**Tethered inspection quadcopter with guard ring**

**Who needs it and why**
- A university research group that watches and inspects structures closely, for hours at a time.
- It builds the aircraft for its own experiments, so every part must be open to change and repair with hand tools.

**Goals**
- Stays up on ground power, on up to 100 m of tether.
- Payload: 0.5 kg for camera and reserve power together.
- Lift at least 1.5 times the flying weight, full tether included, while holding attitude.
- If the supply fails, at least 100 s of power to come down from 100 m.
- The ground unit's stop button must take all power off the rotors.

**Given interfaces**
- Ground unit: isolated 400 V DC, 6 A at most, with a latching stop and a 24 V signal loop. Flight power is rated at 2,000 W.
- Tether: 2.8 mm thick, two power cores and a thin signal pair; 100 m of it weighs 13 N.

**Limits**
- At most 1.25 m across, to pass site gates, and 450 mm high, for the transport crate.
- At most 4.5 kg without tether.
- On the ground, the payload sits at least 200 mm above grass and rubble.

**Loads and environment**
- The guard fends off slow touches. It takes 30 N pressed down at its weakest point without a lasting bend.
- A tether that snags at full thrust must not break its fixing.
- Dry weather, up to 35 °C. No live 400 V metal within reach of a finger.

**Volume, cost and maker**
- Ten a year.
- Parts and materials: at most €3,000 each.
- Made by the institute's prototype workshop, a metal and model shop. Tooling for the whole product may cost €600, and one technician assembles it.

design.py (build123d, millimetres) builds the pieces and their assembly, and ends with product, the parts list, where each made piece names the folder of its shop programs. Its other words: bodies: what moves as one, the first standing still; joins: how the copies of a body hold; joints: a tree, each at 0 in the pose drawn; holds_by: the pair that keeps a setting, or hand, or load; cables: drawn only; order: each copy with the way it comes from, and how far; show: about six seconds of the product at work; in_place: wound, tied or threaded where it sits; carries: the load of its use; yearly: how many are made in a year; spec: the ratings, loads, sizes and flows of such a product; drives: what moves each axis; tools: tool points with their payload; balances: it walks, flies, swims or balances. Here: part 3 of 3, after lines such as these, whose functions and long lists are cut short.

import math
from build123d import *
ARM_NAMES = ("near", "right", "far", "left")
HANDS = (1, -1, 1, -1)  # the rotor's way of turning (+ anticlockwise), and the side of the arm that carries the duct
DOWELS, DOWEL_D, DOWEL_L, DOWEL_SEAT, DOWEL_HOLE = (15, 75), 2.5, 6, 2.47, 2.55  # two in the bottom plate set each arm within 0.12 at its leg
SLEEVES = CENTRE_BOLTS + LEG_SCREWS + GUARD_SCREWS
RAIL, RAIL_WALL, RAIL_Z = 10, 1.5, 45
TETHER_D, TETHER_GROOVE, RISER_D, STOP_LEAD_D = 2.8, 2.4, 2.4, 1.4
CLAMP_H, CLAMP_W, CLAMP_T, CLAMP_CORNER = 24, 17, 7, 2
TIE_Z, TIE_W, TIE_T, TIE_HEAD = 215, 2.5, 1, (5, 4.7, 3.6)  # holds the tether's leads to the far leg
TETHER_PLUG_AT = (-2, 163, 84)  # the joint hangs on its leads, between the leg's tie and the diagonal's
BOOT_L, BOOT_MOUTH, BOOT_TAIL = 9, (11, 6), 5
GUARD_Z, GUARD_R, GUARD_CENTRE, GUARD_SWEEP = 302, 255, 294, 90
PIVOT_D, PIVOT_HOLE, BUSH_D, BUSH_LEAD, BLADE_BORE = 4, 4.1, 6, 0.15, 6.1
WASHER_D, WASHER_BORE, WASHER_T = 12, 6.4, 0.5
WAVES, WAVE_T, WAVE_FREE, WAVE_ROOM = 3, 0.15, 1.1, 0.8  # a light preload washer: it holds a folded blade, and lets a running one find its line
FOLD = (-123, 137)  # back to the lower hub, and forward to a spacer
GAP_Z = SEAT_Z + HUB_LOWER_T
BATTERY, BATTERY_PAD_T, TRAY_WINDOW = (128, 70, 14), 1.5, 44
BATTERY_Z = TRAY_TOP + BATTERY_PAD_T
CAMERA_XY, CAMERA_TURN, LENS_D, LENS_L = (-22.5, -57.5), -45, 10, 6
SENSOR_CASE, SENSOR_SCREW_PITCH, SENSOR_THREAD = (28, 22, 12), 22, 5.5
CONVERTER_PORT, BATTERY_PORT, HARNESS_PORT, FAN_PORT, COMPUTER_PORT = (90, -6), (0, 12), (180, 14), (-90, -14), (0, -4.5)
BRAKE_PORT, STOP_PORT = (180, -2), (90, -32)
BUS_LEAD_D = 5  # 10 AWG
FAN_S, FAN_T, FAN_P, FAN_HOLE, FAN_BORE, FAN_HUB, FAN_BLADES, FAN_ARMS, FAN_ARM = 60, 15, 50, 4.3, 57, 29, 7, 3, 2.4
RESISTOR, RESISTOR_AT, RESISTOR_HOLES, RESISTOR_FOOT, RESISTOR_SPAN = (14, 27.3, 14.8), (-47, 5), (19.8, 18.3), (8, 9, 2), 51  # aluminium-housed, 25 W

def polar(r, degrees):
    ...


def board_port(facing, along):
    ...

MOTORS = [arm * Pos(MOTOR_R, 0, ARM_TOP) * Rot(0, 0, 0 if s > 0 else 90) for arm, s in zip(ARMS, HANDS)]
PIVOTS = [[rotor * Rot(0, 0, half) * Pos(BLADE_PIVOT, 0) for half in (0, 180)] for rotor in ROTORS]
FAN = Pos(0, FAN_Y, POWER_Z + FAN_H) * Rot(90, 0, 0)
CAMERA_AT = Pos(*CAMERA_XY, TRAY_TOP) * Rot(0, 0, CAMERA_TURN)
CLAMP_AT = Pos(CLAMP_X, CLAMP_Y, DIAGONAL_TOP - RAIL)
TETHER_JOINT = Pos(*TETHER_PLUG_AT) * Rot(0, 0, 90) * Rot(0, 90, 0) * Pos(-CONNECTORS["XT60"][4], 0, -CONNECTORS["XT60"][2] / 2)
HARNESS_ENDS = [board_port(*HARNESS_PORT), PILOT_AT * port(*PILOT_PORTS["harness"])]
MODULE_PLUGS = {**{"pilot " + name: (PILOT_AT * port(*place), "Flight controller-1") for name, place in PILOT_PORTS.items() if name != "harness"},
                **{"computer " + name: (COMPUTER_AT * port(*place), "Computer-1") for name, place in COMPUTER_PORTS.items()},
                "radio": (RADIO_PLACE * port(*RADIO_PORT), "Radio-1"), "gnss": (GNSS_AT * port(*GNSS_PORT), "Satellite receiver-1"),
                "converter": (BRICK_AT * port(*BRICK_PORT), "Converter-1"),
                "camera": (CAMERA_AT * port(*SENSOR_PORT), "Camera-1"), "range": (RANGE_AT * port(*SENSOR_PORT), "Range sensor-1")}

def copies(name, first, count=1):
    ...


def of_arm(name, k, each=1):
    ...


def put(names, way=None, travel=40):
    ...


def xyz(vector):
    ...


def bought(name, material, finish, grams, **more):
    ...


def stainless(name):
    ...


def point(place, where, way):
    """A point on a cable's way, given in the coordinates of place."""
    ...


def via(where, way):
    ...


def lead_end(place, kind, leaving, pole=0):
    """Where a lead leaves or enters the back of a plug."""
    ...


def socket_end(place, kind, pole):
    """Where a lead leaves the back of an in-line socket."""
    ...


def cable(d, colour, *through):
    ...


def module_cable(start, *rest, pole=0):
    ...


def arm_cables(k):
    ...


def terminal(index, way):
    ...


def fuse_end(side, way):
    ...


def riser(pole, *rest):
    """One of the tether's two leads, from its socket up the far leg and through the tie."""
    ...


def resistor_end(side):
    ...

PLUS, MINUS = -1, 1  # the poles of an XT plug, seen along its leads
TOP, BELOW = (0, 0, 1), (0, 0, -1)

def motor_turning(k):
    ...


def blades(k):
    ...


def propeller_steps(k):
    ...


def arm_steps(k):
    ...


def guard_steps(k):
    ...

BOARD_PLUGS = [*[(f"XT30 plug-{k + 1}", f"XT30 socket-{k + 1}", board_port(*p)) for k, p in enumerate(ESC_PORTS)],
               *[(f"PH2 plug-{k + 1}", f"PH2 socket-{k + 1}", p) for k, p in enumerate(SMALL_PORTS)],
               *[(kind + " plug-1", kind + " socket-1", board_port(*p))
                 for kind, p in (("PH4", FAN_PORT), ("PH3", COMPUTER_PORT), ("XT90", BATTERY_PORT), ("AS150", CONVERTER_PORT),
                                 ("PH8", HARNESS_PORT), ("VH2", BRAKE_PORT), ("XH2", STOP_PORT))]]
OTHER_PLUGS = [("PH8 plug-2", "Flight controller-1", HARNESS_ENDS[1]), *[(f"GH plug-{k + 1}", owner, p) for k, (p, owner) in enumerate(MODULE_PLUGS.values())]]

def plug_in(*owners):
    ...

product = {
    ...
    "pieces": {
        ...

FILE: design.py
        "Wave washer": bought(f"wave spring washer {WASHER_BORE} x {WASHER_D} x {WAVE_T}, for {BUSH_D} mm shaft, {WAVE_FREE} mm free, 23 N at {WAVE_ROOM} mm",
                              "stainless spring steel 301", "stainless steel", 0.1, flexible=True),
        "Arm dowel": stainless("ISO2338 2.5x6"),
        "Fan insert": {"bought": "INSERT M4x6"},
        "Shroud insert": {"bought": "INSERT M3x4"},
        **{name + " washer": stainless("ISO7089 M3") for name in ("Cover", "Clamp", "Saddle")},
        "Centre bolt": stainless("ISO7380 M4x30"),
        "Centre nut": stainless("ISO10511 M4"),
        "Fan screw": stainless("ISO7045 M4x25"),
        **{name + " nut": stainless("ISO10511 M3") for name in ("Clamp", "Saddle", "Resistor")},
        "Motor screw": stainless("ISO7045 M3x5"),
        "Cover screw": stainless("ISO7045 M3x12"),
        "Computer screw": stainless("ISO7045 M2.5x6"),
        "Hub screw": {"bought": "ISO7380 M3x16", "finish": "blackened steel"},
        "Blade screw": {"bought": "ISO7380 M4x12", "finish": "blackened steel"},  # class 10.9, with a locking patch, tightened to 2 N m
        "Leg screw": stainless("ISO7045 M3x25"),
        "Guard screw": stainless("ISO7045 M3x30"),
        "Guard nut": stainless("ISO10511 M3"),
        **{name + " screw": stainless("ISO7045 M3x10") for name in ("Heat sink", "Resistor")},
        **{name + " screw": stainless("ISO7045 M3x20") for name in ("Clamp", "Saddle")},
        **{name + " screw": stainless("ISO7045 M3x6") for name in ("Post", "Board", "Converter", "Shroud", "Deck")},
        **{name + " screw": {"bought": "ISO7380 M3x6", "finish": "blackened steel"} for name in ("Tray post", "Tray", "Sensor", "Module", "Controller", "Receiver")},
    },
    "bodies": {
        "frame": [],
        **{name + " rotor": motor_turning(k) + [c for step in propeller_steps(k) for c in step["put"] if c not in blades(k)] + of_arm("Hub screw", k, 2) for k, name in enumerate(ARM_NAMES)},
        **{f"{name} blade {n + 1}": [blade] for k, name in enumerate(ARM_NAMES) for n, blade in enumerate(blades(k))},
        "fan rotor": ["Fan rotor-1"],
    },
    # Screws without a lock nut are set with medium thread locker, which is not listed as a join
    "joins": [
        *[join for k in range(4) for join in (
            [f"Leg-{k + 1}", f"Leg plate-{k + 1}", "weld"], [f"Leg-{k + 1}", f"Leg collar-{k + 1}", "weld"],
            [f"Rail-{k + 1}", f"Leg collar-{k + 1}", "weld"], [f"Rail-{k + 1}", f"Leg collar-{(k - 1) % 4 + 1}", "weld"],
            *[[f"{hand} strut-{k + 1}", f"{other}-{k + 1}", "weld"] for hand in ("Left", "Right") for other in ("Guard plate", "Guard arc")],
            [f"Foot-{k + 1}", f"Leg-{k + 1}", "press"], [f"Rivet nut-{k + 1}", f"Arm-{k + 1}", "crimp"], ["Guard cord-1", f"Guard arc-{k + 1}", "linked"],
            *[[pin, "Bottom plate-1", "press"] for pin in of_arm("Arm dowel", k, len(DOWELS))],
            [f"Fan insert-{k + 1}", "Shroud-1", "press"], [f"Damper-{k + 1}", "Avionics deck-1", "snap"], [f"Damper-{k + 1}", "Controller plate-1", "snap"],
            *[[sleeve, f"Arm-{k + 1}", "glue"] for sleeve in of_arm("Crush sleeve", k, len(SLEEVES))],  # retaining compound keeps them in until they are bolted
            # the thermal pad's tacky side, and double-sided tape under the socket
            *[[f"{stuck}-{k + 1}", f"Arm-{k + 1}", "glue"] for stuck in ("Speed controller pad", "Motor socket")],
            *[[tie, f"{other}-{k + 1}", "tie"] for tie in of_arm("Speed controller tie", k, 2) for other in ("Arm", "Speed controller")],
            *[[band, f"{other}-{k + 1}", "glue"] for band in of_arm("Tape band", k, 2) for other in ("Arm", "Duct")])],
        ["Diagonal-1", "Leg collar-1", "weld"], ["Diagonal-1", "Leg collar-3", "weld"], ["Cable tie-1", "Leg-3", "tie"],
        *[[tie, "Diagonal-1", "tie"] for tie in copies("Diagonal tie", 1, 2)],
        *[[insert, "Shroud-1", "press"] for insert in copies("Shroud insert", 1, 2)],
        ["Battery pad-1", "Tray-1", "glue"], ["Battery pad-2", "Battery-1", "glue"],
        *[[strap, other, "tie"] for strap in copies("Battery strap", 1, 2) for other in ("Battery-1", "Tray-1")],  # closed by hook and loop
        *[[socket, "Distribution board-1", "solder"] for _, socket, _ in BOARD_PLUGS],
        # The plugs pull out by hand: sprung contacts hold them, and a latch on the GH
        *[[name, socket, "press"] for name, socket, _ in BOARD_PLUGS + OTHER_PLUGS],
        *[[f"Motor plug-{k + 1}", f"Motor socket-{k + 1}", "press"] for k in range(4)],
        ["Tether plug-1", "Tether socket-1", "press"], ["Plug boot-1", "Tether plug-1", "glue"],
    ],

    "joints": [
        *[{"name": name + " rotor", "type": "hinge", "on": "frame", "moves": name + " rotor", "at": xyz(MOTORS[k].position), "axis": [0, 0, HANDS[k]]} for k, name in enumerate(ARM_NAMES)],
        # The blades fold by hand and swing out as the rotor runs up; a wave washer presses each between its two PTFE washers.
        *[{"name": f"{name} fold {n + 1}", "type": "hinge", "on": name + " rotor", "moves": f"{name} blade {n + 1}", "at": xyz((PIVOTS[k][n] * Pos(0, 0, GAP_Z)).position),
           "axis": [0, 0, HANDS[k]], "range": list(FOLD), "holds_by": [of_arm("Blade washer", k, 4)[2 + n], blade]} for k, name in enumerate(ARM_NAMES) for n, blade in enumerate(blades(k))],
        {"name": "fan", "type": "hinge", "on": "frame", "moves": "fan rotor", "at": xyz(FAN.position), "axis": [0, -1, 0]},
    ],
    # 400 rpm/V gives 0.024 N m an ampere: 0.5 N m at 21 A. A rotor lifts 12.5 N at 5,100 rpm in hover, and 25 N at 7,200 rpm.
    "drives": [
        *[{"joint": name + " rotor", "by": [f"Motor stator-{k + 1}", f"Motor bell-{k + 1}"], "rated": 0.35, "peak": 0.5, "speed": 43200} for k, name in enumerate(ARM_NAMES)],
        {"joint": "fan", "by": ["Fan frame-1", "Fan rotor-1"], "rated": 0.002, "peak": 0.004, "speed": 35400},
    ],
    # The payload is the allowance for camera and reserve battery together
    "tools": [{"on": "Camera-1", "at": xyz((CAMERA_AT * Pos(0, -SENSOR_CASE[1] / 2 - LENS_L, SENSOR_CASE[2] / 2)).position), "payload_kg": 0.5}],
    "carries": [{"on": ["Tether saddle-1"], "newtons": 13}],  # 100 m of tether
    # Tether, 400 V DC, 2 A in hover and 6 A at most: from the ground unit, through the clamp, the yellow plug and the 8 A fuse to the converter.
    #   It has no earth core: the supply is isolated and has an insulation monitor, and its leads and the converter have reinforced insulation.
    #   Every joint in the 400 V leads is sleeved with adhesive-lined heat-shrink; of these sleeves only the tether plug's boot is modelled.
    #   The ground unit and all but 0.9 m of the tether are left out
    # Bus, 26 V, 28 A in hover, 58 A at the motors' rated torque and 84 A at most: from the converter by two 10 AWG leads and an AS150U to the distribution board.
    # Reserve, 22.2 V, 33 A in hover and 60 A at most: from the battery, with its own fuse and button, by two 12 AWG leads and an XT90, through an ideal diode and a switch,
    #   each of two 1.2 milliohm MOSFETs that lose 0.5 W apiece in hover. The bus stands above a full pack's 25.2 V, so it neither drains nor charges it.
    #   The bus itself holds the switch on. If the tether fails, the reserve gives 130 s at 35 A, in which the flight controller lands.
    # Stop, 24 V 5 mA: the ground unit's latching stop button opens the 400 V contactor, and feeds a thin pair in the tether, whose loop the ground unit watches.
    #   The pair runs by the yellow plug's signal pins and an XH2 to an optocoupler that opens the reserve's switch. Both sources are then off, without radio or software,
    #   and stay off until the 400 V is switched on again.
    # Each motor, 21 A at most: three leads and an MR30 from its 40 A speed controller, which has two 14 AWG leads to an XT30 and a throttle pair to a PH2 on the board.
    #   The motors have no brake or encoder. Each speed controller is set to feed back 2 A at most as it slows its rotor.
    # Brake resistor, 8.5 A: a chopper on the board switches it across the bus between 28.2 and 27 V, by two leads and a VH2; it takes 240 W.
    # 5 V 2 A, first regulator: the flight controller, by the 8-way harness that also carries four throttles, the bus voltage and the battery's voltage,
    #   without which it doesn't arm. It feeds and reads the radio, the satellite receiver and the range sensor, and reads the converter's current and temperature
    #   and the computer, each by a GH lead.
    # 5 V 2 A, second regulator: the computer, by a PH3 (5 V on pin 1, 0 V on pin 3). It feeds the camera by its USB lead.
    # 12 V 1 A, third regulator: the fan, by a PH4 (0 V on pin 1, 12 V on pin 4).
    "cables": [
        *[c for k in range(4) for c in arm_cables(k)],
        cable(TETHER_D, "#58b4b0", via((-55, 690, 1.5), (0, -1, 0)), via((-60, 510, 1.5), (0.1, -1, 0)), via((-32, 400, 1.5), (0.3, -1, 0)), via((-12, 300, 1.5), (0, -1, 0)),
              via((-16, 175, 1.5), (0, -1, 0)), via((-16, 80, 1.5), (0, -1, 0)), via((-16, 34, 2), (0.15, -1, 0.05)), point(CLAMP_AT, (0, 0, -CLAMP_H + 2), TOP), point(CLAMP_AT, (0, 0, RAIL - 2), TOP), via((-5.5, 11, 65), (0.3, 1, 0)),
              via((0, 40, 57.95), (0, 1, 0)), via((0, 138, 57.95), (0, 1, 0)),
              point(Pos(*TETHER_PLUG_AT), (0, 0, -BOOT_L), TOP), lead_end(TETHER_JOINT, "XT60", False)),
        riser(-1, via((16, 140, 242), (0.6, -1, 0.15)), via((30, 99, 262), (0.05, -0.4, 1)), via((26, 94, 296), (-0.3, -0.4, 1)), terminal(2, -1)),
        riser(1, via((21, 142, 242), (0.6, -1, 0.15)), via((36, 99, 262), (0.15, -0.4, 1)), via((50, 70, 312), (0, -1, 0.1)), fuse_end(1, -1)),
        cable(STOP_LEAD_D, "black", socket_end(TETHER_JOINT, "XT60", 0), via((0.5, 167, 132), (0.2, 0.1, 1)), via((3.8, 168.6, 156), TOP), via((2.9, 168.8, TIE_Z - 30), TOP), via((2.9, 168.8, TIE_Z + 3), TOP),
              via((24, 144, 241), (0.6, -1, 0.15)), via((42, 97, 262), (0.05, -0.6, 1)), lead_end(board_port(*STOP_PORT), "XH2", False)),
        cable(RISER_D, "red", fuse_end(-1, 1), via((42, 69, 312), (0, 1, 0)), via((33, 78, 311.5), (-1, 0, 0)), terminal(3, -1)),
        *[cable(BUS_LEAD_D, colour, terminal(index, 1), via((x, 85, 301.5), (1, 0, -0.75)), lead_end(board_port(*CONVERTER_PORT), "AS150", False, pole))
          for index, x, pole, colour in ((0, -13.5, MINUS, "black"), (1, 0.5, PLUS, "red"))],
        *[cable(4.2, colour, via((BATTERY[0] / 2, y, BATTERY_Z + BATTERY[2] / 2), (1, 0, 0)), via((92, y, 264), (0, 0, 1)), lead_end(board_port(*BATTERY_PORT), "XT90", False, pole))
          for y, pole, colour in ((16, PLUS, "red"), (24, MINUS, "black"))],
        *[cable(2, "white", resistor_end(side), via((-60, RESISTOR_AT[1] + side * 38, 313), (-1, 0, 0)), via((-74, RESISTOR_AT[1] + side * 16, 304), (0, -side, -0.8)),
                lead_end(board_port(*BRAKE_PORT), "VH2", False, -side)) for side in (1, -1)],
        cable(1.6, "red", point(FAN, (0, -FAN_S / 2, 2), (0, -1, 0)), lead_end(board_port(*FAN_PORT), "PH4", False)),
        cable(2, "red", lead_end(board_port(*COMPUTER_PORT), "PH3", True), via((80, -2, 327), (0, 0, 1)), lead_end(MODULE_PLUGS["computer power"][0], "GH", False)),
        cable(3.2, "dark grey", lead_end(HARNESS_ENDS[0], "PH8", True), via((-84, -11, 330), (0, 0, 1)), lead_end(HARNESS_ENDS[1], "PH8", False)),
        module_cable("radio", via((-54, 2, 366), (-1, 0, 0.2)), via((-63, 10, 371), (0, 1, 0.4)), via((-53, 18, 375), (1, -0.1, 0)), "pilot radio"),
        *[module_cable("gnss", via((20, 84 + 1.2 * s, 373), (1, 0, 0)), via((44 + 1.2 * s, 44, 380), (0, -1, 0)), "pilot gnss", pole=2 * s) for s in (1, -1)],
        module_cable("computer pilot", via((30, -50, 372), (-1, 0, 0)), "pilot computer"),
        module_cable("converter", via((-76, -40, 338), (0, 0, 1)), via((-34, -48, 373), (1, 0, 0)), "pilot converter"),
        module_cable("range", via((-32, 66, 238), (-1, 0.4, 0.1)), via((-52, 74, 262), (0, 0, 1)), via((-44, 76, 345), (0, 0, 1)), via((-24, 48, 374), (0.6, -0.8, 0.1)), "pilot range"),
        module_cable("camera", via((8, -75, 237), (1, 0, 0)), via((42, -75, 239), (1, 0, 0.2)), via((62, -72, 262), (0.2, 0, 1)), via((80, -40, 333), (0.1, 0.6, 1)), "computer camera"),
    ],
    "order": [
        {"group": "stand", "steps": [put(copies("Leg", 1, 4)), put(copies("Leg collar", 1, 4), BELOW, 70), put(copies("Rail", 1, 4), BELOW, 70),
                                     put(["Diagonal-1"], TOP, 220), put(copies("Leg plate", 1, 4), TOP)]},
        *[{"group": name + " guard", "steps": guard_steps(k)} for k, name in enumerate(ARM_NAMES)],
        *[{"group": name + " arm", "steps": arm_steps(k)} for k, name in enumerate(ARM_NAMES)],
        *[{"group": name + " propeller", "steps": propeller_steps(k)} for k, name in enumerate(ARM_NAMES)],
        {"group": "top plate", "steps": [put(["Top plate-1"]), put(copies("Board post", 1, 4) + copies("Lower deck post", 1, 4), TOP), put(copies("Post screw", 1, 8), BELOW)]},
        {"group": "board", "steps": [put(["Distribution board-1"]), put([socket for _, socket, _ in BOARD_PLUGS], TOP)]},
        {"group": "shroud", "steps": [put(["Shroud-1"]), put(copies("Fan insert", 1, 4), (0, -1, 0)), put(copies("Shroud insert", 1, 2), BELOW)]},
        {"group": "power deck", "steps": [put(["Power deck-1"]), put(["Brake resistor-1"], TOP), put(copies("Resistor screw", 1, 2), TOP), put(copies("Resistor nut", 1, 2), BELOW),
                                          put(["Converter-1", "Fuse holder-1"], TOP, 80), put(copies("Converter screw", 1, 6), BELOW), put(["Thermal pad-1"], TOP, 80), put(["Heat sink-1"], TOP, 80),
                                          put(copies("Heat sink screw", 1, 4), TOP, 80), put(["@shroud"], TOP, 80), put(copies("Shroud screw", 1, 2), BELOW),
                                          put(["Fan frame-1", "Fan rotor-1"], (0, -1, 0)), put(["Fan grille-1"], (0, -1, 0)), put(copies("Fan screw", 1, 4), (0, -1, 0)), *plug_in("Converter-1")]},
        {"group": "flight controller", "steps": [put(["Flight controller-1"]), put(["Controller plate-1"], BELOW), put(copies("Controller screw", 1, 4), BELOW),
                                                 put(copies("Damper", 1, 4), BELOW), *plug_in("Flight controller-1")]},
        {"group": "avionics deck", "steps": [put(["Avionics deck-1"]), put(["@flight controller"], TOP), put(["Radio-1", *copies("Receiver post", 1, 2), *copies("Computer post", 1, 4)], TOP),
                                             put(copies("Module screw", 1, 4) + copies("Computer screw", 1, 4), BELOW), put(["Computer-1", "Satellite receiver-1"], TOP),
                                             put(copies("Receiver screw", 1, 2) + copies("Computer screw", 5, 4), TOP), *plug_in("Computer-1", "Radio-1", "Satellite receiver-1")]},
        {"group": "tray", "steps": [put(["Tray-1"]), put(["Battery pad-1"], TOP), put(["Battery-1", "Camera-1", "Range sensor-1"], TOP), put(["Battery pad-2"], TOP),
                                    put(copies("Sensor screw", 1, 4), BELOW), {"put": copies("Battery strap", 1, 2), "in_place": "threaded"}, *plug_in("Camera-1", "Range sensor-1")]},
        {"group": "tether joint", "steps": [put(["Tether socket-1"]), put(["Tether plug-1"], BELOW), put(["Plug boot-1"], BELOW)]},
        put(["Bottom plate-1"]), put(copies("Arm dowel", 1, 8), TOP), put(copies("Tray post", 1, 8), BELOW), put(copies("Tray post screw", 1, 8), TOP),
        *[put([f"@{name} arm"], TOP, 80) for name in ARM_NAMES],
        put(["@top plate"], TOP, 80), put(copies("Centre bolt", 1, 8), BELOW, 60), put(copies("Centre nut", 1, 8), TOP, 60),
        put(["@board"], TOP), put(copies("Board screw", 1, 4), TOP), *plug_in(*[socket for _, socket, _ in BOARD_PLUGS]),
        put(["@power deck"], TOP, 60), put(copies("Upper deck post", 1, 4), TOP, 80), put(["@avionics deck"], TOP, 60), put(copies("Deck screw", 1, 4), TOP, 60),
        put(["@tray"], BELOW, 60), put(copies("Tray screw", 1, 8), BELOW),
        put(["@stand"], BELOW, 60), put(copies("Leg screw", 1, 8), TOP, 160), put(copies("Foot", 1, 4), BELOW),
        put(["Tether saddle-1"], BELOW, 60), put(copies("Saddle screw", 1, 2), TOP), put(copies("Saddle washer", 1, 2), BELOW), put(copies("Saddle nut", 1, 2), BELOW),
        put(["Tether cap-1"], BELOW, 60), put(copies("Clamp washer", 1, 2), (-1, 0, 0)), put(copies("Clamp screw", 1, 2), (-1, 0, 0)),
        put(copies("Clamp washer", 3, 2), (1, 0, 0)), put(copies("Clamp nut", 1, 2), (1, 0, 0)), put(["@tether joint"], (1, 0, 0), 250), {"put": ["Cable tie-1", *copies("Diagonal tie", 1, 2)], "in_place": "tied"},
        *[put([f"@{name} guard"], BELOW, 80) for name in ARM_NAMES], put(copies("Guard screw", 1, 8), TOP, 160), put(copies("Guard nut", 1, 8), BELOW, 260),
        {"put": ["Guard cord-1"], "in_place": "threaded"},
        put(["Cover-1"], TOP, 130), put(copies("Cover washer", 1, 4), TOP, 140), put(copies("Cover screw", 1, 4), TOP, 140),
        *[put([f"@{name} propeller"], TOP, 100) for name in ARM_NAMES], put(copies("Hub screw", 1, 8), TOP, 100),
    ],
    "show": [
        {"move": {"near rotor": 360, "far rotor": 360, "right rotor": 360, "left rotor": 360, "fan": 720}, "seconds": 1.5},
        {"move": {"near rotor": 1800, "far rotor": 1800, "right rotor": 1800, "left rotor": 1800, "fan": 2160}, "seconds": 2.5, "steady": True},
        {"move": {"near rotor": 3240, "far rotor": 3240, "right rotor": 2520, "left rotor": 2520, "fan": 3240}, "seconds": 2, "steady": True},
    ],
    "spec": {"grams": 3800, "volts": 400, "watts": 2000,
             "loads": [{"on": "Tether saddle-1", "newtons": 65, "way": [0, 0, -1]},  # a snagged tether at full thrust
                       {"on": "Guard arc-2", "newtons": 30, "way": [0, 0, -1], "at": xyz((Pos(GUARD_CENTRE, 0, GUARD_Z) * Pos(*polar(GUARD_R, GUARD_SWEEP / 2))).position)}]},
}
